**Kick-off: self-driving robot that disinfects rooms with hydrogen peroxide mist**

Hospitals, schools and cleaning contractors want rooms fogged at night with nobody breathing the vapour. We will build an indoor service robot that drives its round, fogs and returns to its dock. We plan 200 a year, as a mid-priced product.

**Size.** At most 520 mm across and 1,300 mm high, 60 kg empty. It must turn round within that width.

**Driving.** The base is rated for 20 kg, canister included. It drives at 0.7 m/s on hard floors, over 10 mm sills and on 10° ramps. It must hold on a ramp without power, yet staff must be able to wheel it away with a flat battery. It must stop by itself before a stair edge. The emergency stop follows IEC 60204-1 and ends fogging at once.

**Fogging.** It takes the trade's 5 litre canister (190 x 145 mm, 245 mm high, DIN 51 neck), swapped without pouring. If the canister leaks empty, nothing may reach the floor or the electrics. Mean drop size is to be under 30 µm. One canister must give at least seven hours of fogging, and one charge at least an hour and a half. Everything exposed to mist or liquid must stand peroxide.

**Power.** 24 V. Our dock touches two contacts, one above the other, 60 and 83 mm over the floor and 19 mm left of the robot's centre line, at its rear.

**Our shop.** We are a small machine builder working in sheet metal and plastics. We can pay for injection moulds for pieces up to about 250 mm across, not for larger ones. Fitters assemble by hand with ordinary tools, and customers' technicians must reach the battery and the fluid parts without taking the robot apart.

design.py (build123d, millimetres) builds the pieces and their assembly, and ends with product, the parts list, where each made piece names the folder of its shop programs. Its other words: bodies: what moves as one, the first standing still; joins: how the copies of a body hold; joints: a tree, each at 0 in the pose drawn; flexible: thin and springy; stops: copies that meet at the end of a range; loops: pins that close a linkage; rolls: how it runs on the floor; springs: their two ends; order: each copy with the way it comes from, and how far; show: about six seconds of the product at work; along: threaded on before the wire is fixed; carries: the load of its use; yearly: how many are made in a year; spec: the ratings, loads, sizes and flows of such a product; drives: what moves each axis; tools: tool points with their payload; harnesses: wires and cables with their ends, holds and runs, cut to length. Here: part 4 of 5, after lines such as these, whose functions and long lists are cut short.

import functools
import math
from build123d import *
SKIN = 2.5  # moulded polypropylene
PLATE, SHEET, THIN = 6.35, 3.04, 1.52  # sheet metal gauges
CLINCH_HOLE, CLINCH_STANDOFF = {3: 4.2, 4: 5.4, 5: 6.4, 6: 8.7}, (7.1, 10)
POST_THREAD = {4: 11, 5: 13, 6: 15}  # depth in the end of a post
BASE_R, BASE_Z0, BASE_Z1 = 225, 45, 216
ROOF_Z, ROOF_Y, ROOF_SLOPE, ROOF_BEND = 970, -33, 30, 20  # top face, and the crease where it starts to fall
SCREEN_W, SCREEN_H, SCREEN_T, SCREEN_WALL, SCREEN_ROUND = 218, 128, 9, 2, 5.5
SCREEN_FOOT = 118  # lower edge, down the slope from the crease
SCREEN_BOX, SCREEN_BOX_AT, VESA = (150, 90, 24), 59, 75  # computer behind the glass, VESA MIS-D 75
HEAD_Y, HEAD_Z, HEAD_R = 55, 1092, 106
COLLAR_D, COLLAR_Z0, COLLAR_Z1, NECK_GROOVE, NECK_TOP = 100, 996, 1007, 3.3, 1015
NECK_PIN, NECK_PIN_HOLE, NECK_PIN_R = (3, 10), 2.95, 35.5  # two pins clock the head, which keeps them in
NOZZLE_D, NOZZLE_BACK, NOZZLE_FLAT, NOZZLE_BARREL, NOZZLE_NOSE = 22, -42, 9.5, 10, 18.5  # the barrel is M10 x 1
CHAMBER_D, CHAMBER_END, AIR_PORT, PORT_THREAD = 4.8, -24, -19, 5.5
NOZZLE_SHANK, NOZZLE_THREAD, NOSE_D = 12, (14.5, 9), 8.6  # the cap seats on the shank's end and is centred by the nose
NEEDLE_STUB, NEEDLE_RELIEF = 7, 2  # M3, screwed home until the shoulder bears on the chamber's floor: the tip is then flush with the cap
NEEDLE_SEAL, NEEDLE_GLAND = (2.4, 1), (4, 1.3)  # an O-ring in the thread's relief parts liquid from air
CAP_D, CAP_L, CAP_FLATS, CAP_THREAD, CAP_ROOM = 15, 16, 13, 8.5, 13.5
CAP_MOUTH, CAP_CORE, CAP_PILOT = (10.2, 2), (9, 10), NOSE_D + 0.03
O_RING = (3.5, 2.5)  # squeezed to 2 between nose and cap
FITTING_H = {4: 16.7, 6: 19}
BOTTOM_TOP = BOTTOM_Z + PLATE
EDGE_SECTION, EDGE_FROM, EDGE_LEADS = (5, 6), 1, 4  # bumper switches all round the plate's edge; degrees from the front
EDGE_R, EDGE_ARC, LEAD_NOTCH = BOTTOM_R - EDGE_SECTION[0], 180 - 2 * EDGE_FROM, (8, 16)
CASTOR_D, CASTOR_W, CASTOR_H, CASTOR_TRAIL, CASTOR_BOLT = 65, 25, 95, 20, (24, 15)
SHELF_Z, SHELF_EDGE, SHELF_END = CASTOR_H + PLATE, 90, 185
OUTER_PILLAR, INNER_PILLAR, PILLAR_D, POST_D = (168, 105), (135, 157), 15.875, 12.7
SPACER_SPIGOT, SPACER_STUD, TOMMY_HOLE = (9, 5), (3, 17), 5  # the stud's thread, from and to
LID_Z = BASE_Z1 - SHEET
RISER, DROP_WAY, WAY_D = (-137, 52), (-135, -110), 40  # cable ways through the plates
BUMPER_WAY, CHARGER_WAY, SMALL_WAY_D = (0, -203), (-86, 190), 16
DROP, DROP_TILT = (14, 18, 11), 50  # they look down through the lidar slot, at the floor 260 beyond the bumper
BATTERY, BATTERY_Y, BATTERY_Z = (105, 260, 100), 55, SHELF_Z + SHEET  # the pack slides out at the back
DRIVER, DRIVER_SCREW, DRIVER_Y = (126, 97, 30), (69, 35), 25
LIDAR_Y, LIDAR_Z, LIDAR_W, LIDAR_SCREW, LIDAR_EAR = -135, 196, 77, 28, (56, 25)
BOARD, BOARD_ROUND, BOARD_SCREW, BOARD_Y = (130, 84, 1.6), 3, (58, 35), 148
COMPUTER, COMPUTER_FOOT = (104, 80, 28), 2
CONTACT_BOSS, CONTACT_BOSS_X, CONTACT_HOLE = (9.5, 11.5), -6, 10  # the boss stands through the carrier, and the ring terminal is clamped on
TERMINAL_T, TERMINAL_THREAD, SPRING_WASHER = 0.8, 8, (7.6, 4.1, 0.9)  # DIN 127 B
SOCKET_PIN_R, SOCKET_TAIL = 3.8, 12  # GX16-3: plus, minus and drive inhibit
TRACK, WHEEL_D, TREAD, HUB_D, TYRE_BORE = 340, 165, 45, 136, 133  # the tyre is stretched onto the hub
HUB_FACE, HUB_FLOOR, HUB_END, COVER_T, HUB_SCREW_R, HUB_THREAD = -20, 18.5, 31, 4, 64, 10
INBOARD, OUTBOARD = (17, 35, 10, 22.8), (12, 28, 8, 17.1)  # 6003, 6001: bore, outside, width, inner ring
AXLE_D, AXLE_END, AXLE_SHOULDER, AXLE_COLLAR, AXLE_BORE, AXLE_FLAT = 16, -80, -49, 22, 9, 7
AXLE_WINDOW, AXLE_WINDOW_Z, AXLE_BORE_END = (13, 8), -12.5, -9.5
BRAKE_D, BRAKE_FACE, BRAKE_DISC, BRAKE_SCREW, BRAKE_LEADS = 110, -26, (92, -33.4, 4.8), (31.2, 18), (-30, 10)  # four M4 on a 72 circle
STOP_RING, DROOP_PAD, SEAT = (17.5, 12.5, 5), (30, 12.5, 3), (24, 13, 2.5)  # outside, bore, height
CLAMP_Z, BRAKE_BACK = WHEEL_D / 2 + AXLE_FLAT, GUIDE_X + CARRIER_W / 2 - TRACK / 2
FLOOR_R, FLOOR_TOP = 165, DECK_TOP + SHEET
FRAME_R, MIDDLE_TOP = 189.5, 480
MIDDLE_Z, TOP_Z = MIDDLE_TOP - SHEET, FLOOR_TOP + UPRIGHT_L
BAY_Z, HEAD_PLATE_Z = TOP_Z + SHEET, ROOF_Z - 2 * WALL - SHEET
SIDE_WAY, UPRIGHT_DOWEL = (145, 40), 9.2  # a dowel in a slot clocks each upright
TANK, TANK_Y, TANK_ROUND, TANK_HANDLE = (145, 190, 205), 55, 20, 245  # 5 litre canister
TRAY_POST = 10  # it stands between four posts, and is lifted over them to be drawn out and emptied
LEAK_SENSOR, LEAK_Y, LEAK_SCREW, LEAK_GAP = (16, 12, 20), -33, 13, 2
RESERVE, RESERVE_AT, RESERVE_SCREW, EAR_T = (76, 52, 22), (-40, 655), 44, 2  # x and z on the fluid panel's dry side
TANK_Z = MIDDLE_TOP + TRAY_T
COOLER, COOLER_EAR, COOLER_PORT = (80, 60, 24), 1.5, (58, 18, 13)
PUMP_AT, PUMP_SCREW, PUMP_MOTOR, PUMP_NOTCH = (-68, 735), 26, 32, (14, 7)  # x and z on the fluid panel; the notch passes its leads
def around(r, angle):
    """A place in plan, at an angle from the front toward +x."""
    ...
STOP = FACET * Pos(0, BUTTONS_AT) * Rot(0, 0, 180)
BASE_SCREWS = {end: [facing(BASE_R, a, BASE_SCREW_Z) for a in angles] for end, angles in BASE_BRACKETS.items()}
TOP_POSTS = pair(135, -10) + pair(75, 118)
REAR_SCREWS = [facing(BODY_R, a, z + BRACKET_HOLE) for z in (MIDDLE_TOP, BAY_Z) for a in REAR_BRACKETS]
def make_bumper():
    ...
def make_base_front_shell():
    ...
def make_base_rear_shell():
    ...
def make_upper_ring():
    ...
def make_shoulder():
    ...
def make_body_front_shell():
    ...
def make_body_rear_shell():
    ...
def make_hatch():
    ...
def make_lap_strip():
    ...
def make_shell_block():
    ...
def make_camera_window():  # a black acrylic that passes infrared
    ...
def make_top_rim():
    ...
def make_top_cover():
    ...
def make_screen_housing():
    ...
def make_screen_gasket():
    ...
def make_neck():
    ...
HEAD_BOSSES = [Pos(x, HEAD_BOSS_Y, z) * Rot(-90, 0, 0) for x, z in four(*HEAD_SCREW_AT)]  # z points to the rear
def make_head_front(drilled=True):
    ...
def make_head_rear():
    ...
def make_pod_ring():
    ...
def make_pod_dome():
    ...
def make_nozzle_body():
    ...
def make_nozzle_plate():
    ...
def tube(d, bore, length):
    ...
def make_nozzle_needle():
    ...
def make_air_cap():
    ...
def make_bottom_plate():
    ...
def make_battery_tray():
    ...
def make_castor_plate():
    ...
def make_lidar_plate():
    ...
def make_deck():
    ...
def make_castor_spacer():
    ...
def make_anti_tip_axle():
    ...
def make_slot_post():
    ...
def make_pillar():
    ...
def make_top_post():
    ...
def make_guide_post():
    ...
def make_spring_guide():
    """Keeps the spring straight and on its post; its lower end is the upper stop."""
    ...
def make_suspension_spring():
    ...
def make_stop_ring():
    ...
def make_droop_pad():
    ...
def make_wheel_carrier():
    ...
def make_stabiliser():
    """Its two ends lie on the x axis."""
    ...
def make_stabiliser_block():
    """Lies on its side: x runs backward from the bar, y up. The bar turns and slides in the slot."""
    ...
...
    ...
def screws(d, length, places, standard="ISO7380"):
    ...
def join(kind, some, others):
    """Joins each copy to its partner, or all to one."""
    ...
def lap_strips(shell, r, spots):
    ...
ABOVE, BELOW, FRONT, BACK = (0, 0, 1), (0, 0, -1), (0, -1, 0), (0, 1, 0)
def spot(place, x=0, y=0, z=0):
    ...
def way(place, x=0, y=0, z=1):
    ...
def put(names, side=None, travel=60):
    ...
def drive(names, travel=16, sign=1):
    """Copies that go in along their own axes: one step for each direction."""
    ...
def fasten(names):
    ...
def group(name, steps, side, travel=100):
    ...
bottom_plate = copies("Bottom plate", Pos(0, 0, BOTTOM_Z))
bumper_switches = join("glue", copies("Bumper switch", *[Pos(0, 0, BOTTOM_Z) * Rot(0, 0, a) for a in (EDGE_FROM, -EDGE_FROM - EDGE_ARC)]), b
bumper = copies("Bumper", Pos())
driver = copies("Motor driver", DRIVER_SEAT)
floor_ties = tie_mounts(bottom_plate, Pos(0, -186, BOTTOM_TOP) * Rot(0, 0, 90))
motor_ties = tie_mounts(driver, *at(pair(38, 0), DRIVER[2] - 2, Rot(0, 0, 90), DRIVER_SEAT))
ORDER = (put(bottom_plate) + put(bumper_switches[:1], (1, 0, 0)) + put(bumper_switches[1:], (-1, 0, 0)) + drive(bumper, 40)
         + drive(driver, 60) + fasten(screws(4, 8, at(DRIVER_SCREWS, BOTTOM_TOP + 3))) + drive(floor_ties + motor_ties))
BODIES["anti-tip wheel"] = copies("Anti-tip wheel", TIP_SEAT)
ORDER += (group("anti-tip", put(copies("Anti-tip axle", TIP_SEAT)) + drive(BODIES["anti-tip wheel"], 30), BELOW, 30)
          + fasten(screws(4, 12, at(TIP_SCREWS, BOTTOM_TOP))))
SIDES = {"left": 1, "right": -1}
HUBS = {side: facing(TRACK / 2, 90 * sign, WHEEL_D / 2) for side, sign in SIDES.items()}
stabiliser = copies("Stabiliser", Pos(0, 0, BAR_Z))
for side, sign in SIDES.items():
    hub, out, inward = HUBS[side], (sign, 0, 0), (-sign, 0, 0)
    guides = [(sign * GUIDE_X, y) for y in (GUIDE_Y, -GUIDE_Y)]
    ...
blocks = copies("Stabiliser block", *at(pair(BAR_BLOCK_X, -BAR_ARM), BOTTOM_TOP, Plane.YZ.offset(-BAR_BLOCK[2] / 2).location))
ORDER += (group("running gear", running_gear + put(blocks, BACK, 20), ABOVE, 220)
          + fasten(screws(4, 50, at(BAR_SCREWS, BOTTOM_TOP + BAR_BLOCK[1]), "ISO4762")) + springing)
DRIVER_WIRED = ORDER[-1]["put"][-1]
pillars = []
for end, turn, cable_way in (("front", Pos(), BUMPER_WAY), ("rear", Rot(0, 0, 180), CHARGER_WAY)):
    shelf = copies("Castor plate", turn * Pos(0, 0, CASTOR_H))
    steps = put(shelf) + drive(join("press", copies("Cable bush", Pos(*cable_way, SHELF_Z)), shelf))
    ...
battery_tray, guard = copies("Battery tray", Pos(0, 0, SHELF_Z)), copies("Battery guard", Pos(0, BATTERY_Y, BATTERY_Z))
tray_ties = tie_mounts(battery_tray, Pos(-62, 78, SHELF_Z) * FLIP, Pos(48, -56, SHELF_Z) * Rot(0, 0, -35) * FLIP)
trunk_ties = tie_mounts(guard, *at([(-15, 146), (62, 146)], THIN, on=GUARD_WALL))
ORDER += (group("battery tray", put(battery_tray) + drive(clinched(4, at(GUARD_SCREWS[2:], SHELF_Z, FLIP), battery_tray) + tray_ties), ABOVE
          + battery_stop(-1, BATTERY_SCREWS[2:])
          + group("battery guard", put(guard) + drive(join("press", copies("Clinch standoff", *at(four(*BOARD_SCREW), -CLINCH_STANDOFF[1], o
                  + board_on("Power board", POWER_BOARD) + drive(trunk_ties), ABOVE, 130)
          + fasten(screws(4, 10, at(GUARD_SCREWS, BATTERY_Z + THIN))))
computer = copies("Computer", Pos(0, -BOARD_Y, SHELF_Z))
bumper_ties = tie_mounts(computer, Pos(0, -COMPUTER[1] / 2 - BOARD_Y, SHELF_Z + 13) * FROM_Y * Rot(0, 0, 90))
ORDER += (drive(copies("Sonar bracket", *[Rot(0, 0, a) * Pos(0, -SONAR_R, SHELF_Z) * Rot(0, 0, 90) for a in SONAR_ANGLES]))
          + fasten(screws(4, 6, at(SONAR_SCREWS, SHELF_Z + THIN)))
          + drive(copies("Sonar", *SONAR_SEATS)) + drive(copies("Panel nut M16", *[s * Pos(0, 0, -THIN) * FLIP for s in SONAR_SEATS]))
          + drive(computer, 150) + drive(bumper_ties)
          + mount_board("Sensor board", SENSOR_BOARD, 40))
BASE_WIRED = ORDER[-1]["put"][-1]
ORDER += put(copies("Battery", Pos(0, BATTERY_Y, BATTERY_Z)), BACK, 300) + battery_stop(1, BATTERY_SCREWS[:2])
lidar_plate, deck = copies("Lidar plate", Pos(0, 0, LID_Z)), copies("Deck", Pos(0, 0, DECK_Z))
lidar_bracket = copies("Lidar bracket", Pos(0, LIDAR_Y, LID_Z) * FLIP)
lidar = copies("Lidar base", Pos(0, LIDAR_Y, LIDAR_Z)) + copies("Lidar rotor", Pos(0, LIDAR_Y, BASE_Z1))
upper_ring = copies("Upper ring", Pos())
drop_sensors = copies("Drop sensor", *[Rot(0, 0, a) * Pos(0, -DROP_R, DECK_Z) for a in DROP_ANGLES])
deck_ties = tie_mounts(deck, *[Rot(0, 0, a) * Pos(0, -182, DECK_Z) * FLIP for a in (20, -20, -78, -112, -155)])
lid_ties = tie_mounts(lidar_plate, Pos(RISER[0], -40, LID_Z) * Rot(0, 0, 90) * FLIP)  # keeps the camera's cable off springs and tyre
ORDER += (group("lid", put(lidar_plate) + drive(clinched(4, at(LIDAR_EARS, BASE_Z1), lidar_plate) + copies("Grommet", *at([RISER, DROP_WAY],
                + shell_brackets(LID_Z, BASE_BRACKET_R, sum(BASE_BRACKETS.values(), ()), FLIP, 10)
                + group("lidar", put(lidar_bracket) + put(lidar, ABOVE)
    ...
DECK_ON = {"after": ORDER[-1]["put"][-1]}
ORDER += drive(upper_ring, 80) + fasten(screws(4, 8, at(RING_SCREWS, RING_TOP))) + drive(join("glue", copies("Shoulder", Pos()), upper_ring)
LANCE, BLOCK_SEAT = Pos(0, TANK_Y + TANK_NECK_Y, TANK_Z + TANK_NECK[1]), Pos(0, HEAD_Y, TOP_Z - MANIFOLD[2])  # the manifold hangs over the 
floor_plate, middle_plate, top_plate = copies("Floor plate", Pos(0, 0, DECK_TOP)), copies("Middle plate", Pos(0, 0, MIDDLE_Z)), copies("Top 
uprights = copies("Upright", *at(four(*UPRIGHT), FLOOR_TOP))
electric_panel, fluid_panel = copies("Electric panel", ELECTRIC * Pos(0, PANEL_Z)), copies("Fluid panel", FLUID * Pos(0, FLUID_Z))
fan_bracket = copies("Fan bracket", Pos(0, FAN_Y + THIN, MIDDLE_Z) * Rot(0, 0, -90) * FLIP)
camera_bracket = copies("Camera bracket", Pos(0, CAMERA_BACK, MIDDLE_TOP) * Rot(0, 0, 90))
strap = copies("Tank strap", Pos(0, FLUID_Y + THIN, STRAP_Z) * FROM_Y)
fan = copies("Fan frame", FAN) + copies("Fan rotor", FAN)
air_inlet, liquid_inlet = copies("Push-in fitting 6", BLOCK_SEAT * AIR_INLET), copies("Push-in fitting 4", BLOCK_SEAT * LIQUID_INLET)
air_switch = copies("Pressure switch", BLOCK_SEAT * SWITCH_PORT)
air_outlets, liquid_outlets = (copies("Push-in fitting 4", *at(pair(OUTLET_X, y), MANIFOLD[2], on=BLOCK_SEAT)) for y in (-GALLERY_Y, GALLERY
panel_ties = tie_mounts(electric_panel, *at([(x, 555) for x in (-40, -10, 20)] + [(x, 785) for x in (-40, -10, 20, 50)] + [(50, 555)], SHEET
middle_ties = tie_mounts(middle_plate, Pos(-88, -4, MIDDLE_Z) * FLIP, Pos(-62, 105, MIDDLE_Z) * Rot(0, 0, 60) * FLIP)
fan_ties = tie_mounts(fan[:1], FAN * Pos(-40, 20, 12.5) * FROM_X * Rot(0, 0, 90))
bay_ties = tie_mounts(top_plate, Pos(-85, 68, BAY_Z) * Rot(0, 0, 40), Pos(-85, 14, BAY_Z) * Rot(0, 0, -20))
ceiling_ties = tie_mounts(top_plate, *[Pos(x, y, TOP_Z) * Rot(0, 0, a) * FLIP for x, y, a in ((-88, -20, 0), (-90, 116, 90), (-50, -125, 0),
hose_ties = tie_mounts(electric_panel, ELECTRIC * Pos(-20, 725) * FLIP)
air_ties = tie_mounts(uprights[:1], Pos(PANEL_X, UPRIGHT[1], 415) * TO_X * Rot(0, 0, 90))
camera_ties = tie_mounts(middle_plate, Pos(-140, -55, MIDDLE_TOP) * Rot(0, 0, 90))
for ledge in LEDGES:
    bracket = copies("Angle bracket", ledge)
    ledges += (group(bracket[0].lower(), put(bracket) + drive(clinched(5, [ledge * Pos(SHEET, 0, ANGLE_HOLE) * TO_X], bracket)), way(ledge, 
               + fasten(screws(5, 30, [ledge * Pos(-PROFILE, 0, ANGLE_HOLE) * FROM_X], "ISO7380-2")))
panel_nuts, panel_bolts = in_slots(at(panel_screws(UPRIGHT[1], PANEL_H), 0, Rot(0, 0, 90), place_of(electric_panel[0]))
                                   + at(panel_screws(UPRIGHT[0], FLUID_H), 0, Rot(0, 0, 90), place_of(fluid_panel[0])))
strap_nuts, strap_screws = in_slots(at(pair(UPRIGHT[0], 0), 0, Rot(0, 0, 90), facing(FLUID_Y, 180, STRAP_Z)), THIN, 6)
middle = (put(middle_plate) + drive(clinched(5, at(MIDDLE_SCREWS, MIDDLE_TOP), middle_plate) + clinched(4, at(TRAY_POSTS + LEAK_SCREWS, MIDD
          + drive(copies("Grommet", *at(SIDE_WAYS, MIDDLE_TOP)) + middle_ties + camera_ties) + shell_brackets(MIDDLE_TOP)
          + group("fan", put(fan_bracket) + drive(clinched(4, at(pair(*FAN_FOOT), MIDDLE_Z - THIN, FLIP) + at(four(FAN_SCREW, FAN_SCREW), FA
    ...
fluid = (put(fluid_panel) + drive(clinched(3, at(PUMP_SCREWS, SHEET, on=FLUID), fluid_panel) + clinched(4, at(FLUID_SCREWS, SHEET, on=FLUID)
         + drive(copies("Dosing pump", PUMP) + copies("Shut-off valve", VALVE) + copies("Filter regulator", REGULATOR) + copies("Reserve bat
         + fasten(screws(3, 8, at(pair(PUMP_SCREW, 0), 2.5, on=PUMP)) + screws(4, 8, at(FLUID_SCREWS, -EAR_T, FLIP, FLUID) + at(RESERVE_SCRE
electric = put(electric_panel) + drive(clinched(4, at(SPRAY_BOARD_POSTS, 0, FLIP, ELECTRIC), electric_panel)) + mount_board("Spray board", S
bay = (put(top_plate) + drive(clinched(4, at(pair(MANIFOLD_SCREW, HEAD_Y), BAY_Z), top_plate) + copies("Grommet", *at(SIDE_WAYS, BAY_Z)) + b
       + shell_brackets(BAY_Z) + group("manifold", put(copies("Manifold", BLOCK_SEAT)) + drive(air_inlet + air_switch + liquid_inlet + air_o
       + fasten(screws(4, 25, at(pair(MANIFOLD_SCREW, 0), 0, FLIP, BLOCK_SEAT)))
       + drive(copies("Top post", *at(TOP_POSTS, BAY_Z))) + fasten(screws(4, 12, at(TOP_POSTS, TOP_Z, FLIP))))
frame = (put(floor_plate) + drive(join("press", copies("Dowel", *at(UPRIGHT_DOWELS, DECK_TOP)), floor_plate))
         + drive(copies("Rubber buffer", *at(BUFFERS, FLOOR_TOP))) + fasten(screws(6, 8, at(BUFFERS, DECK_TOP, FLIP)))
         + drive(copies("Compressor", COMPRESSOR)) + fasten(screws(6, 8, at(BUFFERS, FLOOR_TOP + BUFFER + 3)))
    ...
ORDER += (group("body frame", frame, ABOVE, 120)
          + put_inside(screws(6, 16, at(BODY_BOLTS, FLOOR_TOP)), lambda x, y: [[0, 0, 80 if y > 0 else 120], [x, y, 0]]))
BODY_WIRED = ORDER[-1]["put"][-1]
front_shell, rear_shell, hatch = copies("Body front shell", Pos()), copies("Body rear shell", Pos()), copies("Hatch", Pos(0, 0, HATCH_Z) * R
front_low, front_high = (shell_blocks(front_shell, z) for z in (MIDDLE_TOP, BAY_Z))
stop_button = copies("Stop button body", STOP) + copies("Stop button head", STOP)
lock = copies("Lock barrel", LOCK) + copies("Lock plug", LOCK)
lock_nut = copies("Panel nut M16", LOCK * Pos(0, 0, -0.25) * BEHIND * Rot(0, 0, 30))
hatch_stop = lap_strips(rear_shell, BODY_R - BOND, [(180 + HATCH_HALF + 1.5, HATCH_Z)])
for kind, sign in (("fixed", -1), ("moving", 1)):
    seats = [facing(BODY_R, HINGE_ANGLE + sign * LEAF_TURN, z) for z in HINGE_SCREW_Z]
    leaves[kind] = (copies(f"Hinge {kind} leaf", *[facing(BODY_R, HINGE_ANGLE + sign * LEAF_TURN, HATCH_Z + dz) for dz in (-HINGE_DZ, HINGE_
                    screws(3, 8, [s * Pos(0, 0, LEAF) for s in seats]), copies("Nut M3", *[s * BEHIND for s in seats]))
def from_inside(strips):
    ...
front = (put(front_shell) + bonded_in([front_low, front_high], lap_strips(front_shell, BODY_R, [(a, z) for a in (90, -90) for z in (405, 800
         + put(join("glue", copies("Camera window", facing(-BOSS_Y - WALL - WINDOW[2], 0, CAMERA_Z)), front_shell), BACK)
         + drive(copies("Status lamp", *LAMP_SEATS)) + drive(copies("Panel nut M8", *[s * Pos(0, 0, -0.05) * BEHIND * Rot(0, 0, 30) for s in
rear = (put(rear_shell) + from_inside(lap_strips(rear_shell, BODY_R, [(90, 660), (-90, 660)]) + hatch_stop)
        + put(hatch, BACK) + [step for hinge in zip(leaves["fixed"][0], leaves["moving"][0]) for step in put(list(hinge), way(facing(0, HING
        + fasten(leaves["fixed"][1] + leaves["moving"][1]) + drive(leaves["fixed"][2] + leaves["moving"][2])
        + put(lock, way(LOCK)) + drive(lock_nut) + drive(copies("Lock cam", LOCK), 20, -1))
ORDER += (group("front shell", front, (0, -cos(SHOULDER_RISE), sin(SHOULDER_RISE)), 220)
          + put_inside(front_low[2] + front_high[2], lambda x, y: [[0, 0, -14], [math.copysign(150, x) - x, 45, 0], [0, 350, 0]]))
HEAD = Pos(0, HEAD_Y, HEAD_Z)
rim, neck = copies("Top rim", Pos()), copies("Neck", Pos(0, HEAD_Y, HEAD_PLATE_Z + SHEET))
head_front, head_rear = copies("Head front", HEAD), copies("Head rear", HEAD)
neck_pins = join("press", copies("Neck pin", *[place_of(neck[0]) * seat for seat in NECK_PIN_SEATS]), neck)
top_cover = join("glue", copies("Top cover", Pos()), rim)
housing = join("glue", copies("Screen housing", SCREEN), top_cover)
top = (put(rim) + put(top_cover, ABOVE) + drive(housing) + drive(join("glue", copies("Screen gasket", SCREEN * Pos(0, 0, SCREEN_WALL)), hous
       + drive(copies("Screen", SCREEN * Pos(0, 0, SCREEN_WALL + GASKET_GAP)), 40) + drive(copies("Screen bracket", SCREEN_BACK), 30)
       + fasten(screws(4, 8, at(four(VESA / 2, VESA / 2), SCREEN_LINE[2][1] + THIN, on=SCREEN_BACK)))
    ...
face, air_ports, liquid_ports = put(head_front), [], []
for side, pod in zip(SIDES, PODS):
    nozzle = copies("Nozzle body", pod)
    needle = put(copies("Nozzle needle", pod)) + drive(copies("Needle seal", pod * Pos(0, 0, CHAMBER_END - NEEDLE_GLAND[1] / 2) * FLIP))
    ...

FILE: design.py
ORDER += (group("top", top, ABOVE, 120) + fasten(screws(4, 16, at(TOP_POSTS, ROOF_Z)))
          + group("face", face, FRONT, 120) + put(head_rear, BACK, 120) + fasten(screws(4.2, 13, [HEAD * b * Pos(0, 0, SKIN) for b in HEAD_BOSSES], "TAPPING")))

# ---- The canister goes in with its tray, as it does through the hatch; rear shell and base shells

drip_tray = join("rests", copies("Drip tray", Pos(0, 0, MIDDLE_TOP)), middle_plate)
canister_sleeve = join("rests", copies("Canister sleeve", Pos(0, TANK_Y, TANK_Z)), drip_tray)
tank = join("rests", copies("Tank", Pos(0, TANK_Y, TANK_Z)), drip_tray)
ORDER += [{"group": "canister", "steps": put(drip_tray) + drive(canister_sleeve, 140) + drive(tank, 220) + drive(copies("Suction lance", LANCE), 240)},
          {"put": ["@canister"], "path": [[0, 0, TRAY_POST + 1], [0, 350, 0]]}]
ORDER += group("rear shell", rear, BACK, 220) + fasten(screws(4, 8, REAR_SCREWS))
BODY_SHUT = ORDER[-1]["put"][-1]
for end, outward, z in (("front", FRONT, 160), ("rear", BACK, 95)):
    shell = copies(f"Base {end} shell", Pos())
    ORDER += group(f"{end} base shell", put(shell) + from_inside(lap_strips(shell, BASE_R, [(90, z), (-90, z)])), outward, 240) + fasten(screws(4, 8, BASE_SCREWS[end]))


# ======================================================================== wiring and hoses
#
# Rails                source                                               feeds
#   BAT   24 V  26 A   battery (40 A, 60 A for seconds)                     F1, F2, F5
#   +24M  24 V  24 A   F1 (35 A) and the stop relays K1 and K2 in series,   motor driver (2 x 150 W, 30 A for seconds) and its brakes
#                      once the precharge resistor has filled the rail      (2 x 20 W), F3; AWG12 silicone bears 38 A
#   +24S  24 V  10 A   F3, up the riser                                     compressor, F1 on the spray board
#   COIL  24 V   2 A   F1 and the hold relay on the spray board (the reset  hold relay, the stop relays' timers, precharge, the driver's
#                      button at a start), through both break contacts      safe stop input, dosing pump, shut-off valve
#   +24L  24 V   3 A   F2 and the power button                              screen, fan, lamps, the converters
#   +12V  12 V   3 A   converter on the power board                         computer; from its 5 V, lidar and camera
#   +5V    5 V   1 A   converter on the power board                         sensor board, drop sensors, sonars
#   PUSH  24 V   2 A   F5, or the reserve battery                           release button, and from it the driver's brake release input
# Drivers and inputs, by harness
#   Left motor, Right motor: phases, Hall sensors and encoders to the motor driver; Left brake, Right brake: its brake outputs; Drive bus: its CAN
#   Bumpers, Drop sensors, Sonar 1 and 2: inputs of the sensor board; Lidar, Camera, Computer link: ports of the computer
#   Compressor, Fluids, Fan and speaker, Lamps, Leak: outputs of the spray board, level, air pressure and leak sensor
#   Buttons: stop loop, reset, power and brake release; Screen: RS485
# The stop is of category 1 (IEC 60204-1). Without COIL, dosing ends at once and the driver brakes at 1.3 m/s2, as it does at most in any move:
# that takes 19 of the 25 N m that would lift a pair of castors. It then takes off the torque and shuts the brakes, and both relays drop after a second.
# Only the reset button brings COIL back, even if a relay sticks; a stop relay that sticks is read by the sensor board and bars the next start.
# The cable charger's plug links pin 3 of its socket to minus: while it is in, K2 stays open, and the robot can neither drive nor fog.
# In Trunk and Riser, A and B are a twisted pair inside the braid

ALONG_X = (1, 0, 0)
HARNESSES = []


def socket(board, ref):
    return {"board": f"{board} board-1", "ref": ref}


def port(copy, by, where, out, **more):
    """An end on a bought unit; where and out are in the unit's own frame."""
    place = place_of(copy)
    return {"on": copy, "by": by, "at": spot(place, *where), "out": way(place, *out), **more}


def tied(mount, high=8):
    return {"tie": mount, "at": spot(place_of(mount), z=high), "along": way(place_of(mount), *ALONG_X)}


def on_upright(k, dx, dy, z, along=ABOVE):
    return {"tie": uprights[k], "at": spot(place_of(uprights[k]), dx, dy, z - FLOOR_TOP), "along": along}


def on_driver(name, by, **more):
    return port(driver[0], by, (*DRIVER_SOCKETS[name][:2], DRIVER[2]), ABOVE, row=ALONG_X, **more)


def wires(a, b, size, amps, nets, first=1):
    """Wires from pin to pin in turn, starting at a's pin first; nets is "net colour, net colour"."""
    return [[row.split()[0], f"{a}.{first + k}", f"{b}.{k + 1}", f"{size} {row.split()[1]}", amps] for k, row in enumerate(nets.split(", "))]


def harness(name, after, ends, holds, runs, **content):
    HARNESSES.append({"name": name, "after": after, "ends": ends, "holds": holds, "runs": runs, **content})


def hose(name, after, kind, d, start, end, *via, **holds):
    harness(name, after, {"a": start, "b": end}, holds, [["a", *via, "b"]], cables=[{"kind": kind, "d": d, "from": "a", "to": "b"}])


def mouth(fitting, **more):
    return port(fitting, "fitting", (0, 0, FITTING_H[int(fitting.split()[-1][0])]), ABOVE, **more)


# ---- In the base

COMPUTER_PORT_Z = 12
GEAR_IN, BOARDS_IN = {"after": DRIVER_WIRED}, {"after": BASE_WIRED}
harness("Battery", BODY_SHUT, {"pack": port("Battery-1", "lead", (-40, BATTERY[1] / 2, 84), BACK), "board": socket("Power", "J1")}, {},
        [["pack", 125, [-62, 202, 188], [-108, 178, 186], "board"]], wires=wires("board", "pack", "AWG12 silicone", 26, "GND black, BAT red"))
harness("Drive supply", DRIVER_WIRED,
        {"board": socket("Power", "J2") | BOARDS_IN, "loop": socket("Power", "J8") | BOARDS_IN, "driver": on_driver("supply", "XT60"), "stop": on_driver("stop", "JST XH 3")},
        {"fork": {"at": [-106, 77, 134], "along": ABOVE} | BOARDS_IN, "tray": tied(tray_ties[0], 9) | BOARDS_IN},
        [["board", 62, "fork"], ["loop", 44, "fork"], {"via": ["fork", 75, [-96, 78, 100], "tray"], "cover": "braid"}, ["tray", 77, "driver"], ["tray", 100, [-16, 58, 95], "stop"]],
        wires=wires("board", "driver", "AWG12 silicone", 16, "GND black, +24M red") + wires("loop", "stop", "AWG22", 1.7, "COIL violet, GND black, RELEASE brown"))
for k, (side, sign) in enumerate(SIDES.items()):
    harness(f"{side.title()} motor", f"Circlip-{k + 1}",  # threaded through the axle while the hub is open
            {"motor": port(f"Stator-{k + 1}", "lead", (0, 26, 2), BELOW, pitch=1.5),
             "encoder": port(f"Hall board-{k + 1}", "lead", (*around(23, 35), BOARD[2]), (-1, 0.2, 0), pitch=0.4),
             "phases": on_driver(f"{side} phases", "MR30", fitted_in_place=True, keyed="label", **GEAR_IN),
             "signals": on_driver(f"{side} signals", "JST PH 7", fitted_in_place=True, keyed="label", **GEAR_IN)},
            {"axle": {"by": "glue", "on": f"Axle-{k + 1}", "at": spot(HUBS[side], z=AXLE_END + 3), "along": ALONG_X},  # potted
             "fork": {"at": spot(HUBS[side], y=12.5, z=AXLE_WINDOW_Z), "along": ABOVE}, "tie": tied(motor_ties[k]) | GEAR_IN},
            [["motor", 22, "fork"], ["encoder", 16, "fork"],
             {"via": ["fork", 74, spot(HUBS[side], y=2, z=AXLE_WINDOW_Z - 3), spot(HUBS[side], z=HUB_FACE - 5), "axle", 85, [sign * 50, -4, 76], "tie"], "cover": "sleeve"},
             ["tie", 47, "phases"], ["tie", 45, "signals"]],
            wires=wires("motor", "phases", "AWG18 silicone", 7, "U yellow, V green, W blue")
            + wires("encoder", "signals", "AWG28 PTFE", 0.05, "+5V red, GND black, HALL_U yellow, HALL_V green, HALL_W blue, ENC_A white, ENC_B grey"))
    harness(f"{side.title()} brake", f"Brake body-{k + 1}",
            {"brake": port(f"Brake body-{k + 1}", "lead", (sign * BRAKE_LEADS[0], 0, BRAKE_BACK), BELOW),
             "driver": on_driver(f"{side} brake", "JST PH 2", keyed="label", **GEAR_IN)}, {},
            [{"via": ["brake", 120, [sign * 84, BRAKE_LEADS[0], WHEEL_D / 2], [sign * 45, -28, 86], "driver"], "cover": "sleeve"}],
            wires=wires("brake", "driver", "AWG24 silicone", 0.83, "BRAKE red, RETURN black"))
harness("Trunk", BASE_WIRED,
        {"power": socket("Power", "J6"), "supply": socket("Power", "J5"), "sensor": socket("Sensor", "J1"),
         "computer": port("Computer-1", "JST XH 2", (-44, COMPUTER[1] / 2, COMPUTER_PORT_Z), BACK, row=ALONG_X)},
        {"fork": {"at": [-90, 88, 130], "along": BACK}, "rear": tied(trunk_ties[0], 7.5), "front": tied(trunk_ties[1], 7.5)},
        [["power", 50, "fork"], ["supply", 28, "fork"], {"via": ["fork", 85, [-82, 52, 138], "rear", 79, "front"], "cover": "braid"},
         ["front", 80, [-48, -98, 168], "sensor"], ["front", 65, [-58, -86, 128], "computer"]],
        wires=wires("power", "sensor", "AWG26", 0.3, "+5V red, GND black, ENABLE orange, A white, B blue, VBAT yellow, RUNNING green, DOCKED violet")
        + wires("supply", "computer", "AWG22", 1.7, "+12V yellow, GND black"))
harness("Drive bus", DRIVER_WIRED, {"board": socket("Sensor", "J2") | BOARDS_IN, "driver": on_driver("bus", "JST PH 3")}, {"tray": tied(tray_ties[1], 6) | BOARDS_IN},
        [{"via": ["board", 170, [62, -96, 165], [84, -78, 120], [78, -74, 90], "tray", 85, "driver"], "cover": "twisted"}],
        wires=wires("board", "driver", "AWG26", 0.05, "CANH yellow, CANL green, GND black"))
harness("Computer link", BASE_WIRED, {"board": socket("Sensor", "J4") | {"keyed": "label"},
                                      "computer": port("Computer-1", "JST PH 3", (COMPUTER[0] / 2, 0, COMPUTER_PORT_Z), ALONG_X, row=BACK)}, {},
        [["board", 80, [76, -142, 125], "computer"]], wires=wires("board", "computer", "AWG26", 0.01, "TXD white, RXD green, GND black"))
harness("Lidar", BODY_WIRED, {"lidar": port(lidar[0], "JST GH 4", (-15, -LIDAR_W / 2, 8), FRONT, row=ALONG_X),
                              "computer": port("Computer-1", "JST PH 4", (-COMPUTER[0] / 2, -2, COMPUTER_PORT_Z), (-1, 0, 0), row=BACK)}, {},
        [["lidar", 170, [-40, -180, 180], [-74, -150, 125], "computer"]], wires=wires("computer", "lidar", "AWG26", 0.4, "+5V red, GND black, TX>RX white, RX>TX green"))
harness("Drop sensors", deck_ties[-1],  # it crosses the lidar slot in line with a post
        {"board": socket("Sensor", "J5") | DECK_ON,
         **{f"sensor {k}": port(sensor, "JST GH 3", (0, DROP[1] / 2, -6), BACK, row=way(place_of(sensor), *ALONG_X), keyed="length") for k, sensor in enumerate(drop_sensors, 1)}},
        {"pillar": {"tie": pillars[1], "at": spot(place_of(pillars[1]), PILLAR_D / 2 + 2.5, 0, 70), "along": ABOVE} | DECK_ON,
         "fork": {"at": [-148, -108, 228], "along": ABOVE}, **{f"tie {k}": tied(mount, 6) for k, mount in enumerate(deck_ties, 1)}},
        [{"via": ["board", 145, [-85, -138, 172], [-135, -112, 148], "pillar", 60, "fork"], "cover": "braid"}, ["fork", 55, "sensor 3"],
         ["fork", 115, [-108, -132, 239], [-88, -158, 239], "tie 2", 135, [0, -180, 240], "tie 1", 75, "sensor 2"], ["tie 2", 75, "sensor 1"],
         ["fork", 85, "tie 3", 115, "tie 4", 145, "tie 5", 90, "sensor 4"]],
        wires=[wire for k in range(1, 5) for wire in wires("board", f"sensor {k}", "AWG28", 0.03, f"+5V red, GND black, DROP{k} yellow", 3 * k - 2)])
for k in (1, 2):
    harness(f"Sonar {k}", BASE_WIRED, {"board": socket("Sensor", f"J{5 + k}"), "sonar": port(f"Sonar-{k}", "lead", (0, 0, -14), BELOW)}, {},
            [["board", 95, "sonar"]], wires=wires("board", "sonar", "AWG26", 0.03, f"+5V red, GND black, PING{k} yellow, ECHO{k} white"))
harness("Bumpers", BASE_WIRED,
        {"board": socket("Sensor", "J3"),
         **{side: port(switch, "lead", (*around(EDGE_R, a), 3), (*around(-1, a), 0))
            for side, switch, a in zip(SIDES, bumper_switches, (EDGE_LEADS - EDGE_FROM, EDGE_FROM + EDGE_ARC - EDGE_LEADS))}},
        {"computer": tied(bumper_ties[0], 7), "floor": tied(floor_ties[0], 6)},
        [["board", 65, [0, -202, 150], "computer", 105, [*BUMPER_WAY, CASTOR_H], [0, -174, 52], "floor"], ["floor", 45, "left"], ["floor", 45, "right"]],
        wires=wires("board", "left", "AWG26", 0.01, "BUMP1 white, GND black") + wires("board", "right", "AWG26", 0.01, "BUMP2 grey, GND black", 4))
SOCKET_CUPS = {str(k): spot(place_of("Charging socket-1"), *pin) for k, pin in enumerate(SOCKET_PINS, 1)}
harness("Charger", charger_ties[0],
        {"board": socket("Power", "J7") | BOARDS_IN, "socket": port("Charging socket-1", "solder", (0, 0, -SOCKET_TAIL), BELOW, pins=SOCKET_CUPS),
         **{pole: port(contact, "ring M4", (CONTACT_BOSS_X, 0, -CONTACT_BOSS[1]), ALONG_X, row=FRONT) for pole, contact in zip(("minus", "plus"), contacts)}},
        {"plate": tied(charger_ties[0], 7)},
        [["board", 110, [-98, 172, 128], [*CHARGER_WAY, SHELF_Z], [-78, 190, 86], "plate"], ["plate", 75, "plus"], ["plate", 80, [-18, 196, 72], "minus"], ["plate", 54, [-26, 178, 80], "socket"]],
        wires=wires("board", "plus", "AWG18", 5, "DOCK red") + wires("board", "minus", "AWG18", 5, "GND black", 2) + wires("board", "socket", "AWG18", 5, "PLUG red, GND black", 4)
        + [["INHIBIT", "board.3", "socket.3", "AWG22 blue", 0.01]])

# ---- From the base into the body

harness("Riser", BODY_WIRED,
        {"power": socket("Power", "J3"), "signals": socket("Power", "J4"), "power in": socket("Spray", "J1"), "signals in": socket("Spray", "J2")},
        {"fork": {"at": [-124, 92, 176], "along": (-0.3, -0.6, 0.7)}, "upright": on_upright(1, -14.5, 0, 405), "foot": on_upright(1, -14.5, 0, 335), "panel": tied(panel_ties[0], 9)},
        [["power", 55, "fork"], ["signals", 75, "fork"],
         {"via": ["fork", 190, [-137, 60, LID_Z], [-137, 60, FLOOR_TOP], "foot", 72, "upright", 180, [-150, 48, MIDDLE_Z], "panel"], "cover": "braid"},
         ["panel", 95, "power in"], ["panel", 90, "signals in"]],
        wires=[[net, f"power.{k}", f"power in.{k}", size, amps] for k, (net, size, amps) in
               enumerate([("BATL", "AWG20 orange", 2), ("+24L", "AWG20 yellow", 2), ("GND", "AWG16 silicone black", 7.5), ("+24S", "AWG16 silicone red", 7)], 1)]
        + wires("signals", "signals in", "AWG22", 1.7, "COIL violet, A white, B blue, GND black, BATR grey, RELEASE brown"))
FRAME_ON = {"after": BODY_WIRED}
harness("Camera", BASE_WIRED,
        {"camera": port("Depth camera-1", "USB-C", (-44, 0, 0), BELOW, row=ABOVE, exit=(-1, 0, 0), **FRAME_ON),
         "computer": port("Computer-1", "USB-A", (-COMPUTER[0] / 2, 18, COMPUTER_PORT_Z), (-1, 0, 0), row=BACK)},
        {"front": tied(camera_ties[0], 7) | FRAME_ON, "rear": on_upright(1, 0, -12.2, 370) | FRAME_ON, "lid": tied(lid_ties[0], 7) | FRAME_ON},
        [["camera", 165, [-100, -148, 528], [-136, -108, 502], "front", 245, [-138, 18, 504], [-137, 46, MIDDLE_Z], "rear",
          270, [-134, 46, FLOOR_TOP], [-137, 43, LID_Z], [-137, 12, 196], "lid", 180, [-134, -90, 176], [-122, -122, 128], "computer"]],
        cables=[{"kind": "USB cable", "d": 4, "from": "camera", "to": "computer", "amps": 0.5}])

# ---- In the body

harness("Compressor", BODY_WIRED, {"board": socket("Spray", "J3"), "motor": port("Compressor-1", "lead", (-50, 0, 98), ABOVE)},
        {"panel": tied(panel_ties[1], 7.5), "plate": tied(middle_ties[0], 7.5)}, [["board", 95, "panel", 160, [-140, 32, MIDDLE_Z], "plate", 120, "motor"]],
        wires=wires("board", "motor", "AWG16 silicone", 6.3, "+24S red, COMPRESSOR black"))
harness("Fan and speaker", BODY_WIRED, {"board": socket("Spray", "J4"), "fan": port(fan[0], "lead", (-40, -25, 12), (-1, 0, 0)), "speaker": port("Speaker-1", "solder", (12, 0, -32), BELOW)},
        {"panel": tied(panel_ties[2], 6.5), "plate": tied(middle_ties[1], 6.5), "frame": tied(fan_ties[0], 6)},
        [["board", 90, "panel"], {"via": ["panel", 245, [-153, 33, MIDDLE_Z], [-105, 42, 452], "plate"], "cover": "braid"}, ["plate", 90, "fan"],
         ["plate", 112, [-52, 150, 445], "frame", 118, [-28, 140, 365], "speaker"]],
        wires=wires("board", "fan", "AWG22", 0.1, "+24L red, FAN black") + wires("board", "speaker", "AWG24", 0.4, "SPK1 white, SPK2 grey", 4))
harness("Buttons", BODY_WIRED,
        {"board": socket("Spray", "J5"),
         **{name: port(f"{name.title()} button-1", "spade 2.8", (0, 0, -37), BELOW, row=ALONG_X, pitch=9.5, after="@top") for name in ("power", "reset", "release")},
         **{name: port("Stop button contacts-1", "ferrule", (x, 0, -47), BELOW, row=way(STOP, *BACK), pitch=24, after="@top") for name, x in (("stop 1", 5), ("stop 2", -5))}},
        {"panel": tied(panel_ties[3], 7.5), "bay": tied(bay_ties[0], 7.5), "fork": {"at": [-38, 104, 862], "along": (0.7, 0.6, 0.3)}},
        [["board", 110, "panel"], {"via": ["panel", 150, [-146, 46, BAY_Z], [-120, 50, 868], "bay", 62, "fork"], "cover": "braid"},
         ["fork", 75, "power"], ["fork", 80, "stop 1"], ["fork", 85, "stop 2"], ["fork", 120, "reset"], ["fork", 80, "release"]],
        wires=wires("board", "power", "AWG22", 2, "BATL orange, +24L yellow") + wires("board", "reset", "AWG22", 1.4, "+24L yellow, HOLD blue", 3)
        + wires("board", "stop 1", "AWG22", 1.4, "HOLD blue, LOOP white", 5) + wires("board", "stop 2", "AWG22", 1.4, "LOOP white, COIL violet", 7)
        + wires("board", "release", "AWG22", 1.7, "PUSH grey, RELEASE brown", 9))
harness("Screen", BODY_WIRED, {"board": socket("Spray", "J6"), "screen": port("Screen-1", "JST XH 4", (0, SCREEN_FOOT - SCREEN_H / 2 - SCREEN_BOX_AT, -SCREEN_BOX[2]), BELOW, row=ALONG_X)},
        {"panel": tied(panel_ties[4], 6.5), "bay": tied(bay_ties[1], 6.5)},
        [{"via": ["board", 110, "panel", 150, [-146, 32, BAY_Z], [-120, 28, 865], "bay", 190, "screen"], "cover": "twisted"}],
        wires=wires("board", "screen", "AWG22", 0.4, "+24L red, GND black, A white, B blue"))
harness("Fluids", BODY_WIRED,
        {"board": socket("Spray", "J7"), "pump": port("Dosing pump-1", "lead", (0, PUMP_MOTOR / 2, -40), BACK), "valve": port("Shut-off valve-1", "lead", (0, 13, 40), BACK),
         "level": port("Suction lance-1", "M8 3", LANCE_SOCKET, (-1, 0, 0), after="@canister"), "air": port(air_switch[0], "lead", (0, 0, 30), ABOVE)},
        {"panel": tied(panel_ties[5], 7), "side": tied(ceiling_ties[0], 7), "rear": tied(ceiling_ties[1], 6), "front": tied(ceiling_ties[3], 7)},
        [["board", 110, "panel", 85, [-122, -20, 822], "side", 80, "front"], ["side", 85, "air"], ["side", 155, [-72, 10, 838], [-92, 60, 841], "rear", 150, [-84, 138, 770], "level"],
         ["front", 110, "valve"], ["front", 140, [-58, -125, 812], "pump"]],
        wires=wires("board", "pump", "AWG22", 0.2, "COIL violet, PUMP black") + wires("board", "valve", "AWG22", 0.2, "COIL violet, VALVE blue", 3)
        + [["LEVEL", "board.6", "level.1", "AWG26 white", 0.01], ["GND", "board.7", "level.3", "AWG26 black", 0.01]]  # IEC 61076-2-104: a three-pole M8 has pins 1, 3 and 4
        + wires("board", "air", "AWG26", 0.01, "AIR grey, GND black", 8))
harness("Leak", BODY_WIRED, {"board": socket("Spray", "J9"), "sensor": port("Leak sensor-1", "lead", (0, LEAK_SENSOR[1] / 2, 14), BACK)},
        {"panel": tied(panel_ties[7], 6)}, [["board", 90, "panel", 85, "sensor"]], wires=wires("board", "sensor", "AWG26", 0.01, "+5V red, GND black, LEAK yellow"))
harness("Reserve", BODY_WIRED, {"board": socket("Spray", "J10"), "pack": port("Reserve battery-1", "lead", (-RESERVE[0] / 2, 15, 12), (-1, 0, 0))}, {},
        [["board", 140, [-150, -100, 665], "pack"]], wires=wires("board", "pack", "AWG22", 1.7, "SPARE red, GND black"))

harness("Lamps", "@front shell", {"board": socket("Spray", "J8"), **{side: port(f"Status lamp-{k}", "lead", (0, 0, -14), BELOW) for k, side in enumerate(SIDES, 1)}},
        {"panel": tied(panel_ties[6], 6.5), "ceiling": tied(ceiling_ties[2], 6.5)},
        [["board", 110, "panel", 150, [-120, -55, 820], [-85, -80, 830], "ceiling"], ["ceiling", 145, "left"], ["ceiling", 110, "right"]],
        wires=wires("board", "left", "AWG22", 0.02, "+24L red, LAMPS black") + wires("board", "right", "AWG22", 0.02, "+24L red, LAMPS black", 4))

# ---- Air: compressor, aftercooler, filter regulator, manifold, nozzles. Liquid: canister, pump, valve, manifold, nozzles.
# The pump runs only while the pressure switch is shut. Leaks and condensate stay in the tray,
# where 0.3 litres trip the leak sensor, which ends the fogging and the round.

HOT_AIR, AIR, SMALL_AIR, LIQUID = ("PTFE hose 6x4", 6), ("PU hose 6x4", 6), ("PU hose 4x2.5", 4), ("PTFE hose 4x2", 4)
COOLER_IN, COOLER_OUT = (port("Aftercooler-1", "fitting", (COOLER_PORT[0], side * COOLER_PORT[1], COOLER_PORT[2]), ALONG_X) for side in (1, -1))
hose("Air from the compressor", BODY_WIRED, *HOT_AIR, port("Compressor-1", "fitting", (97, 0, 148), ALONG_X), COOLER_IN, 200, [122, 22, 426], [90, 75, 434], [88, 118, 442])
hose("Air to the regulator", BODY_WIRED, *AIR, COOLER_OUT, port("Filter regulator-1", "fitting", (-35, -20, 24), FRONT),
     105, [112, 132, 412], "rear", 275, [*SIDE_WAY, MIDDLE_TOP], [128, -25, 535], "front", 118, rear=tied(air_ties[0]), front=on_upright(2, 0, 13.2, 590))
hose("Air to the manifold", BODY_WIRED, *AIR, port("Filter regulator-1", "fitting", (35, 20, 24), BACK), mouth(air_inlet[0]),
     161, [25, -72, 795], "ceiling", 82, [80, 25, 835], ceiling=tied(ceiling_ties[4]))
hose("Liquid from the tank", BODY_WIRED, *LIQUID, port("Suction lance-1", "fitting", LANCE_COUPLING, (-1, 0, 0), after="@canister"),
     port("Dosing pump-1", "fitting", (10, -30, 13), FRONT), 145, [-85, 78, 735], "panel", 155, [-95, -55, 678], panel=tied(hose_ties[0], 7))
hose("Liquid to the valve", BODY_WIRED, *LIQUID, port("Dosing pump-1", "fitting", (-10, -30, 13), FRONT), port("Shut-off valve-1", "fitting", (0, -26, 13), FRONT), 80, [-38, -92, 680])
hose("Liquid to the manifold", BODY_WIRED, *LIQUID, port("Shut-off valve-1", "fitting", (0, 26, 13), BACK), mouth(liquid_inlet[0]), 245, [-38, -55, 805], [-90, 38, 815])
for k, (side, sign) in enumerate(SIDES.items()):
    hose(f"Air to the {side} nozzle", BODY_WIRED, *SMALL_AIR, mouth(air_outlets[k]), mouth(air_ports[k], after="@face"), 252, [sign * 10, HEAD_Y - 10, NECK_TOP])
    hose(f"Liquid to the {side} nozzle", BODY_WIRED, *LIQUID, mouth(liquid_outlets[k]), mouth(liquid_ports[k], after="@face"), 262, [sign * 6, HEAD_Y + 10, NECK_TOP])


# ======================================================================== assembly

def placed(piece, part):
    return [place * part for place in PLACES[piece]]


if __name__ == "__main__":
    assembly = Compound(children=[
        *placed("Bumper", make_bumper()),  # Bumper
        *placed("Base front shell", make_base_front_shell()),  # Base front shell
        *placed("Base rear shell", make_base_rear_shell()),  # Base rear shell
        *placed("Upper ring", make_upper_ring()),  # Upper ring
        *placed("Shoulder", make_shoulder()),  # Shoulder
        *placed("Body front shell", make_body_front_shell()),  # Body front shell
        *placed("Body rear shell", make_body_rear_shell()),  # Body rear shell
        *placed("Hatch", make_hatch()),  # Hatch
        *placed("Lap strip", make_lap_strip()),  # Lap strip
        *placed("Shell block", make_shell_block()),  # Shell block
        *placed("Camera window", make_camera_window()),  # Camera window
        *placed("Top rim", make_top_rim()),  # Top rim
        *placed("Top cover", make_top_cover()),  # Top cover
        *placed("Screen housing", make_screen_housing()),  # Screen housing
        *placed("Screen gasket", make_screen_gasket()),  # Screen gasket
        *placed("Neck", make_neck()),  # Neck
        *placed("Head front", make_head_front()),  # Head front
        *placed("Head rear", make_head_rear()),  # Head rear
        *placed("Pod ring", make_pod_ring()),  # Pod ring
        *placed("Pod dome", make_pod_dome()),  # Pod dome
        *placed("Nozzle body", make_nozzle_body()),  # Nozzle body
        *placed("Nozzle needle", make_nozzle_needle()),  # Nozzle needle
        *placed("Nozzle plate", make_nozzle_plate()),  # Nozzle plate
        *placed("Air cap", make_air_cap()),  # Air cap
        *placed("Bottom plate", make_bottom_plate()),  # Bottom plate
        *placed("Battery tray", make_battery_tray()),  # Battery tray
        *placed("Castor plate", make_castor_plate()),  # Castor plate
        *placed("Lidar plate", make_lidar_plate()),  # Lidar plate
        *placed("Deck", make_deck()),  # Deck
        *placed("Castor spacer", make_castor_spacer()),  # Castor spacer
        *placed("Slot post", make_slot_post()),  # Slot post
        *placed("Pillar", make_pillar()),  # Pillar
        *placed("Top post", make_top_post()),  # Top post
        *placed("Guide post", make_guide_post()),  # Guide post
        *placed("Spring guide", make_spring_guide()),  # Spring guide
        *placed("Suspension spring", make_suspension_spring()),  # Suspension spring
        *placed("Stop ring", make_stop_ring()),  # Stop ring
        *placed("Droop pad", make_droop_pad()),  # Droop pad
        *placed("Wheel carrier", make_wheel_carrier()),  # Wheel carrier
        *placed("Stabiliser", make_stabiliser()),  # Stabiliser
        *placed("Stabiliser block", make_stabiliser_block()),  # Stabiliser block
        *placed("Axle clamp", make_axle_clamp()),  # Axle clamp
        *placed("Axle", make_axle()),  # Axle
        *placed("Hub shell", make_hub_shell()),  # Hub shell
        *placed("Hub cover", make_hub_cover()),  # Hub cover
        *placed("Tyre", make_tyre()),  # Tyre
        *placed("Battery guard", make_battery_guard()),  # Battery guard
        *placed("Battery stop", make_battery_stop()),  # Battery stop
        *placed("Foam pad", make_foam_pad()),  # Foam pad
        *placed("Lidar bracket", make_lidar_bracket()),  # Lidar bracket
        *placed("Angle bracket", make_angle_bracket()),  # Angle bracket
        *placed("Shell bracket", make_shell_bracket()),  # Shell bracket
        *placed("Sonar bracket", make_sonar_bracket()),  # Sonar bracket
        *placed("Contact carrier", make_contact_carrier()),  # Contact carrier
        *placed("Charging contact", make_charging_contact()),  # Charging contact
        *placed("Power board", make_power_board()),  # Power board
        *placed("Sensor board", make_sensor_board()),  # Sensor board
        *placed("Spray board", make_spray_board()),  # Spray board
        *placed("Floor plate", make_floor_plate()),  # Floor plate
        *placed("Upright", make_upright()),  # Upright
        *placed("Middle plate", make_middle_plate()),  # Middle plate
        *placed("Top plate", make_top_plate()),  # Top plate
        *placed("Head plate", make_head_plate()),  # Head plate
        *placed("Electric panel", make_electric_panel()),  # Electric panel
        *placed("Fluid panel", make_fluid_panel()),  # Fluid panel
        *placed("Camera bracket", make_camera_bracket()),  # Camera bracket
        *placed("Fan bracket", make_fan_bracket()),  # Fan bracket
        *placed("Screen bracket", make_screen_bracket()),  # Screen bracket
        *placed("Tank strap", make_tank_strap()),  # Tank strap
        *placed("Drip tray", make_drip_tray()),  # Drip tray
        *placed("Canister sleeve", make_canister_sleeve()),  # Canister sleeve
        *placed("Manifold", make_manifold()),  # Manifold
        *placed("Anti-tip axle", make_anti_tip_axle()),  # Anti-tip axle
        *placed("Stator", make_stator()),  # Stator
        *placed("Winding", make_winding()),  # Winding
        *placed("Hall board", make_hall_board()),  # Hall board
        *placed("Magnet ring", make_magnet_ring()),  # Magnet ring
        *placed("Code ring", make_code_ring()),  # Code ring
        *placed("Brake body", make_brake_body()),  # Brake body
        *placed("Brake disc", make_brake_disc()),  # Brake disc
        *placed("Inboard bearing inner ring", make_bearing_ring(INBOARD, True)),  # Inboard bearing inner ring
        *placed("Inboard bearing outer ring", make_bearing_ring(INBOARD, False)),  # Inboard bearing outer ring
        *placed("Outboard bearing inner ring", make_bearing_ring(OUTBOARD, True)),  # Outboard bearing inner ring
        *placed("Outboard bearing outer ring", make_bearing_ring(OUTBOARD, False)),  # Outboard bearing outer ring
        *placed("Stator key", make_key()),  # Stator key
        *placed("Circlip", make_circlip()),  # Circlip
        *placed("Guide bush", make_bush()),  # Guide bush
        *placed("Damper body", make_damper_body()),  # Damper body
        *placed("Damper rod", make_damper_rod()),  # Damper rod
        *placed("Guide clip", make_guide_clip()),  # Guide clip
        *placed("Stabiliser bush", make_stabiliser_bush()),  # Stabiliser bush
        *placed("Spring seat", tube(*SEAT)),  # Spring seat
        *placed("Castor top", make_castor_top()),  # Castor top
        *placed("Castor fork", make_castor_fork()),  # Castor fork
        *placed("Castor wheel", make_castor_wheel()),  # Castor wheel
        *placed("Anti-tip wheel", make_anti_tip_wheel()),  # Anti-tip wheel
        *placed("Battery", make_battery()),  # Battery
        *placed("Motor driver", make_motor_driver()),  # Motor driver
        *placed("Computer", make_computer()),  # Computer
        *placed("Lidar base", make_lidar_base()),  # Lidar base
        *placed("Lidar rotor", make_lidar_rotor()),  # Lidar rotor
        *placed("Drop sensor", make_drop_sensor()),  # Drop sensor
        *placed("Sonar", make_sonar()),  # Sonar
        *placed("Bumper switch", make_bumper_switch()),  # Bumper switch
        *placed("Charging socket", make_charging_socket()),  # Charging socket
        *placed("Depth camera", make_camera()),  # Depth camera
        *placed("Status lamp", make_lamp()),  # Status lamp
        *placed("Screen", make_screen()),  # Screen
        *placed("Compressor", make_compressor()),  # Compressor
        *placed("Rubber buffer", make_buffer()),  # Rubber buffer
        *placed("Dosing pump", make_dosing_pump()),  # Dosing pump
        *placed("Shut-off valve", make_valve()),  # Shut-off valve
        *placed("Filter regulator", make_regulator()),  # Filter regulator
        *placed("Pressure switch", make_pressure_switch()),  # Pressure switch
        *placed("Aftercooler", make_aftercooler()),  # Aftercooler
        *placed("Filter mat", make_filter_mat()),  # Filter mat
        *placed("Tank", make_tank()),  # Tank
        *placed("Suction lance", make_suction_lance()),  # Suction lance
        *placed("Leak sensor", make_leak_sensor()),  # Leak sensor
        *placed("Reserve battery", make_reserve_battery()),  # Reserve battery
        *placed("Fan frame", make_fan_frame()),  # Fan frame
        *placed("Fan rotor", make_fan_rotor()),  # Fan rotor
        *placed("Speaker", make_speaker()),  # Speaker
        *placed("Stop button body", make_stop_body()),  # Stop button body
        *placed("Stop button head", make_stop_head()),  # Stop button head
        *placed("Stop button nut", tube(29, 22, 6)),  # Stop button nut
        *placed("Stop button contacts", make_stop_contacts()),  # Stop button contacts
        *placed("Power button", make_push_button()),  # Power button
        *placed("Reset button", make_push_button()),  # Reset button
        *placed("Release button", make_push_button()),  # Release button
        *placed("Hinge fixed leaf", make_hinge_leaf(True)),  # Hinge fixed leaf
        *placed("Hinge moving leaf", make_hinge_leaf(False)),  # Hinge moving leaf
        *placed("Lock barrel", make_lock_barrel()),  # Lock barrel
        *placed("Lock plug", make_lock_plug()),  # Lock plug
        *placed("Lock cam", make_lock_cam()),  # Lock cam
        *placed("Push-in fitting 4", make_fitting(4)),  # Push-in fitting 4
        *placed("Push-in fitting 6", make_fitting(6)),  # Push-in fitting 6
        *placed("Grommet", make_bushing(WAY_D, SHEET)),  # Grommet
        *placed("Deck grommet", make_bushing(WAY_D, PLATE)),  # Deck grommet
        *placed("Cable bush", make_cable_bush()),  # Cable bush
        *placed("O-ring", make_o_ring(*O_RING)),  # O-ring
        *placed("Needle seal", make_o_ring(*NEEDLE_SEAL)),  # Needle seal
        *placed("Tie mount", make_tie_mount()),  # Tie mount
        *placed("Panel nut M8", make_nut(8, 11, 2)),  # Panel nut M8
        *placed("Panel nut M16", make_nut(16, 19, 2.5)),  # Panel nut M16
        *placed("Panel nut M19", make_nut(19, 22, 3)),  # Panel nut M19
        *placed("Nut M3", make_nut(3, 5.5, 2.4)),  # Nut M3
        *placed("Spring washer M4", tube(*SPRING_WASHER)),  # Spring washer M4
        *placed("Threaded insert", make_insert()),  # Threaded insert
        *placed("Dowel", make_dowel(6, 10)),  # Dowel
        *placed("Neck pin", make_dowel(*NECK_PIN)),  # Neck pin
        *placed("Slot nut", make_slot_nut()),  # Slot nut
        *placed("Clinch nut M3", make_clinch_nut(3)),  # Clinch nut M3
        *placed("Clinch nut M4", make_clinch_nut(4)),  # Clinch nut M4
        *placed("Clinch nut M5", make_clinch_nut(5)),  # Clinch nut M5
        *placed("Clinch nut M6", make_clinch_nut(6)),  # Clinch nut M6
        *placed("Clinch standoff", tube(CLINCH_STANDOFF[0], 4, CLINCH_STANDOFF[1])),  # Clinch standoff
        *placed("Standoff M4x10", make_standoff(10)),  # Standoff M4x10
        *placed("Standoff M4x40", make_standoff(40)),  # Standoff M4x40
        *placed("Cap screw M4x40", make_screw("ISO4762", 4, 40)),  # Cap screw M4x40
        *placed("Cap screw M4x50", make_screw("ISO4762", 4, 50)),  # Cap screw M4x50
        *placed("Cap screw M6x16", make_screw("ISO4762", 6, 16)),  # Cap screw M6x16
        *placed("Cap screw M6x50", make_screw("ISO4762", 6, 50)),  # Cap screw M6x50
        *placed("Button screw M3x6", make_screw("ISO7380", 3, 6)),  # Button screw M3x6
        *placed("Button screw M3x8", make_screw("ISO7380", 3, 8)),  # Button screw M3x8
        *placed("Button screw M4x6", make_screw("ISO7380", 4, 6)),  # Button screw M4x6
        *placed("Button screw M4x8", make_screw("ISO7380", 4, 8)),  # Button screw M4x8
        *placed("Button screw M4x10", make_screw("ISO7380", 4, 10)),  # Button screw M4x10
        *placed("Button screw M4x12", make_screw("ISO7380", 4, 12)),  # Button screw M4x12
        *placed("Button screw M4x14", make_screw("ISO7380", 4, 14)),  # Button screw M4x14
        *placed("Button screw M4x16", make_screw("ISO7380", 4, 16)),  # Button screw M4x16
        *placed("Button screw M4x25", make_screw("ISO7380", 4, 25)),  # Button screw M4x25
        *placed("Button screw M4x30", make_screw("ISO7380", 4, 30)),  # Button screw M4x30
        *placed("Button screw M5x6", make_screw("ISO7380", 5, 6)),  # Button screw M5x6
        *placed("Button screw M5x8", make_screw("ISO7380", 5, 8)),  # Button screw M5x8
        *placed("Button screw M5x10", make_screw("ISO7380", 5, 10)),  # Button screw M5x10
        *placed("Button screw M5x12", make_screw("ISO7380", 5, 12)),  # Button screw M5x12
        *placed("Button screw M6x8", make_screw("ISO7380", 6, 8)),  # Button screw M6x8
        *placed("Button screw M6x12", make_screw("ISO7380", 6, 12)),  # Button screw M6x12
        *placed("Button screw M6x16", make_screw("ISO7380", 6, 16)),  # Button screw M6x16
        *placed("Flanged screw M5x12", make_screw("ISO7380-2", 5, 12)),  # Flanged screw M5x12
        *placed("Flanged screw M5x30", make_screw("ISO7380-2", 5, 30)),  # Flanged screw M5x30
        *placed("Flanged screw M6x12", make_screw("ISO7380-2", 6, 12)),  # Flanged screw M6x12
        *placed("Tapping screw 4.2x13", make_screw("TAPPING", 4.2, 13)),  # Tapping screw 4.2x13
    ])


def male(d, pitch, start, end, x=0, y=0):
    return {"male": True, "d": d, "pitch": pitch, "from": [x, y, start], "to": [x, y, end]}


def female(*sizes):
    return male(*sizes) | {"male": False}


WHITE, GREY = "#f0efea plastic", "#7f7e7a plastic"
A2 = {"material": "stainless steel 304", "finish": "stainless steel"}  # fasteners that bear the fog
BLACK_A2 = A2 | {"finish": "blackened steel"}  # the sizes that stand in the lidar slot
MOTOR = "frameless outer-rotor hub motor 120 x 26, 24 V 150 W, 27 slots, 30 magnets, 5 N m, with Hall and encoder board"
BRAKE = "slim spring-applied disc brake 12 N m, 24 V 20 W, 110 x 23, painted, for a square hub of 42"
DAMPER_UNIT = "hydraulic damper 15 x 72, 30 stroke, 3 N s/mm out and 1 N s/mm in, with an M5 stud and an M5 tapped end"
CASTOR = "stainless ball-race swivel castor with a rubber wheel 65 x 25, offset 20 (25 at most), 95 high, holes 48 x 30, 50 kg"
LIDAR = "360 degree lidar with its motor, 30 m, 10 Hz, 5 V 2 W"
FAN_UNIT = "80 mm cooling fan with brushless motor, 24 V 2 W, 64 m3/h"
STOP_UNIT = "mushroom emergency stop switch for a 22 mm hole, twist release, two break contacts"
HINGE = "butt hinge 40 x 40 x 1.1, stainless, 2 screws a leaf, 4 kg a pair"
LOCK_UNIT = "cam lock 16 x 9, stainless cam 34, quarter turn, keyed alike"

product = {
    "name": "Indoor service robot with a peroxide fogging head",
    "yearly": 200,
    "pieces": {
        "Bumper": {"folder": "bumper", "material": "rubber EPDM", "finish": "black rubber"},
        "Base front shell": {"folder": "base_front_shell", "material": "ABS", "finish": WHITE},
        "Base rear shell": {"folder": "base_rear_shell", "material": "ABS", "finish": WHITE},
        "Upper ring": {"folder": "upper_ring", "material": "ABS", "finish": WHITE},
        "Shoulder": {"folder": "shoulder", "material": "ABS", "finish": GREY},
        "Body front shell": {"folder": "body_front_shell", "material": "ABS", "finish": WHITE},
        "Body rear shell": {"folder": "body_rear_shell", "material": "ABS", "finish": WHITE},
        "Hatch": {"folder": "hatch", "material": "ABS", "finish": WHITE},
        "Lap strip": {"folder": "lap_strip", "material": "ABS", "finish": WHITE},
        "Shell block": {"folder": "shell_block", "material": "ABS", "finish": WHITE},
        "Camera window": {"folder": "camera_window", "material": "acrylic", "finish": "black plastic"},
        "Top rim": {"folder": "top_rim", "material": "ABS", "finish": GREY},
        "Top cover": {"folder": "top_cover", "material": "ABS", "finish": WHITE},
        "Screen housing": {"folder": "screen_housing", "material": "ABS", "finish": "#232426 plastic"},
        "Screen gasket": {"folder": "screen_gasket", "material": "foam", "finish": "dark grey foam"},
        "Neck": {"folder": "neck", "material": "PP", "finish": WHITE},
        "Head front": {"folder": "head_front", "material": "PP", "finish": WHITE},
        "Head rear": {"folder": "head_rear", "material": "PP", "finish": WHITE},
        "Pod ring": {"folder": "pod_ring", "material": "PP", "finish": GREY},
        "Pod dome": {"folder": "pod_dome", "material": "PP", "finish": WHITE},
        "Nozzle body": {"folder": "nozzle_body", "material": "stainless steel 316", "finish": "stainless steel",
            "threads": [male(NOZZLE_BARREL, 1, *NOZZLE_THREAD), female(3, 0.5, CHAMBER_END - NEEDLE_GLAND[1], CHAMBER_END - NEEDLE_STUB - 2)]},
        "Nozzle needle": {"folder": "nozzle_needle", "material": "stainless steel 316", "finish": "stainless steel",
            "threads": [male(3, 0.5, CHAMBER_END - NEEDLE_RELIEF, CHAMBER_END - NEEDLE_STUB)]},
        "Nozzle plate": {"folder": "nozzle_plate", "material": "stainless steel 304", "finish": "stainless steel"},
        "Air cap": {"folder": "air_cap", "material": "stainless steel 316", "finish": "stainless steel",
            "threads": [female(NOZZLE_BARREL, 1, CAP_MOUTH[1], CAP_THREAD)]},
        "Bottom plate": {"folder": "bottom_plate", "material": "mild steel S235", "finish": "black paint"},
        "Battery tray": {"folder": "battery_tray", "material": "aluminium 5052-H32", "finish": "aluminium"},
        "Castor plate": {"folder": "castor_plate", "material": "mild steel S235", "finish": "black paint"},
        "Lidar plate": {"folder": "lidar_plate", "material": "aluminium 5052-H32", "finish": "black paint"},
        "Deck": {"folder": "deck", "material": "aluminium 5052-H32", "finish": "black paint"},
        "Castor spacer": {"folder": "castor_spacer", "material": "aluminium 6061-T6", "finish": "aluminium",
            "threads": [male(6, 1, *[CASTOR_H - BOTTOM_TOP + z for z in SPACER_STUD])]},
        "Slot post": {"folder": "slot_post", "material": "aluminium 6061-T6", "finish": "black paint"},
        "Pillar": {"folder": "pillar", "material": "aluminium 6061-T6", "finish": "aluminium",
            "threads": [female(6, 1, 0, POST_THREAD[6])]},
        "Top post": {"folder": "top_post", "material": "aluminium 6061-T6", "finish": "aluminium"},
        "Guide post": {"folder": "guide_post", "material": "bearing steel 100Cr6", "finish": "chrome"},
        "Spring guide": {"folder": "spring_guide", "material": "acetal (POM)", "finish": "white plastic"},
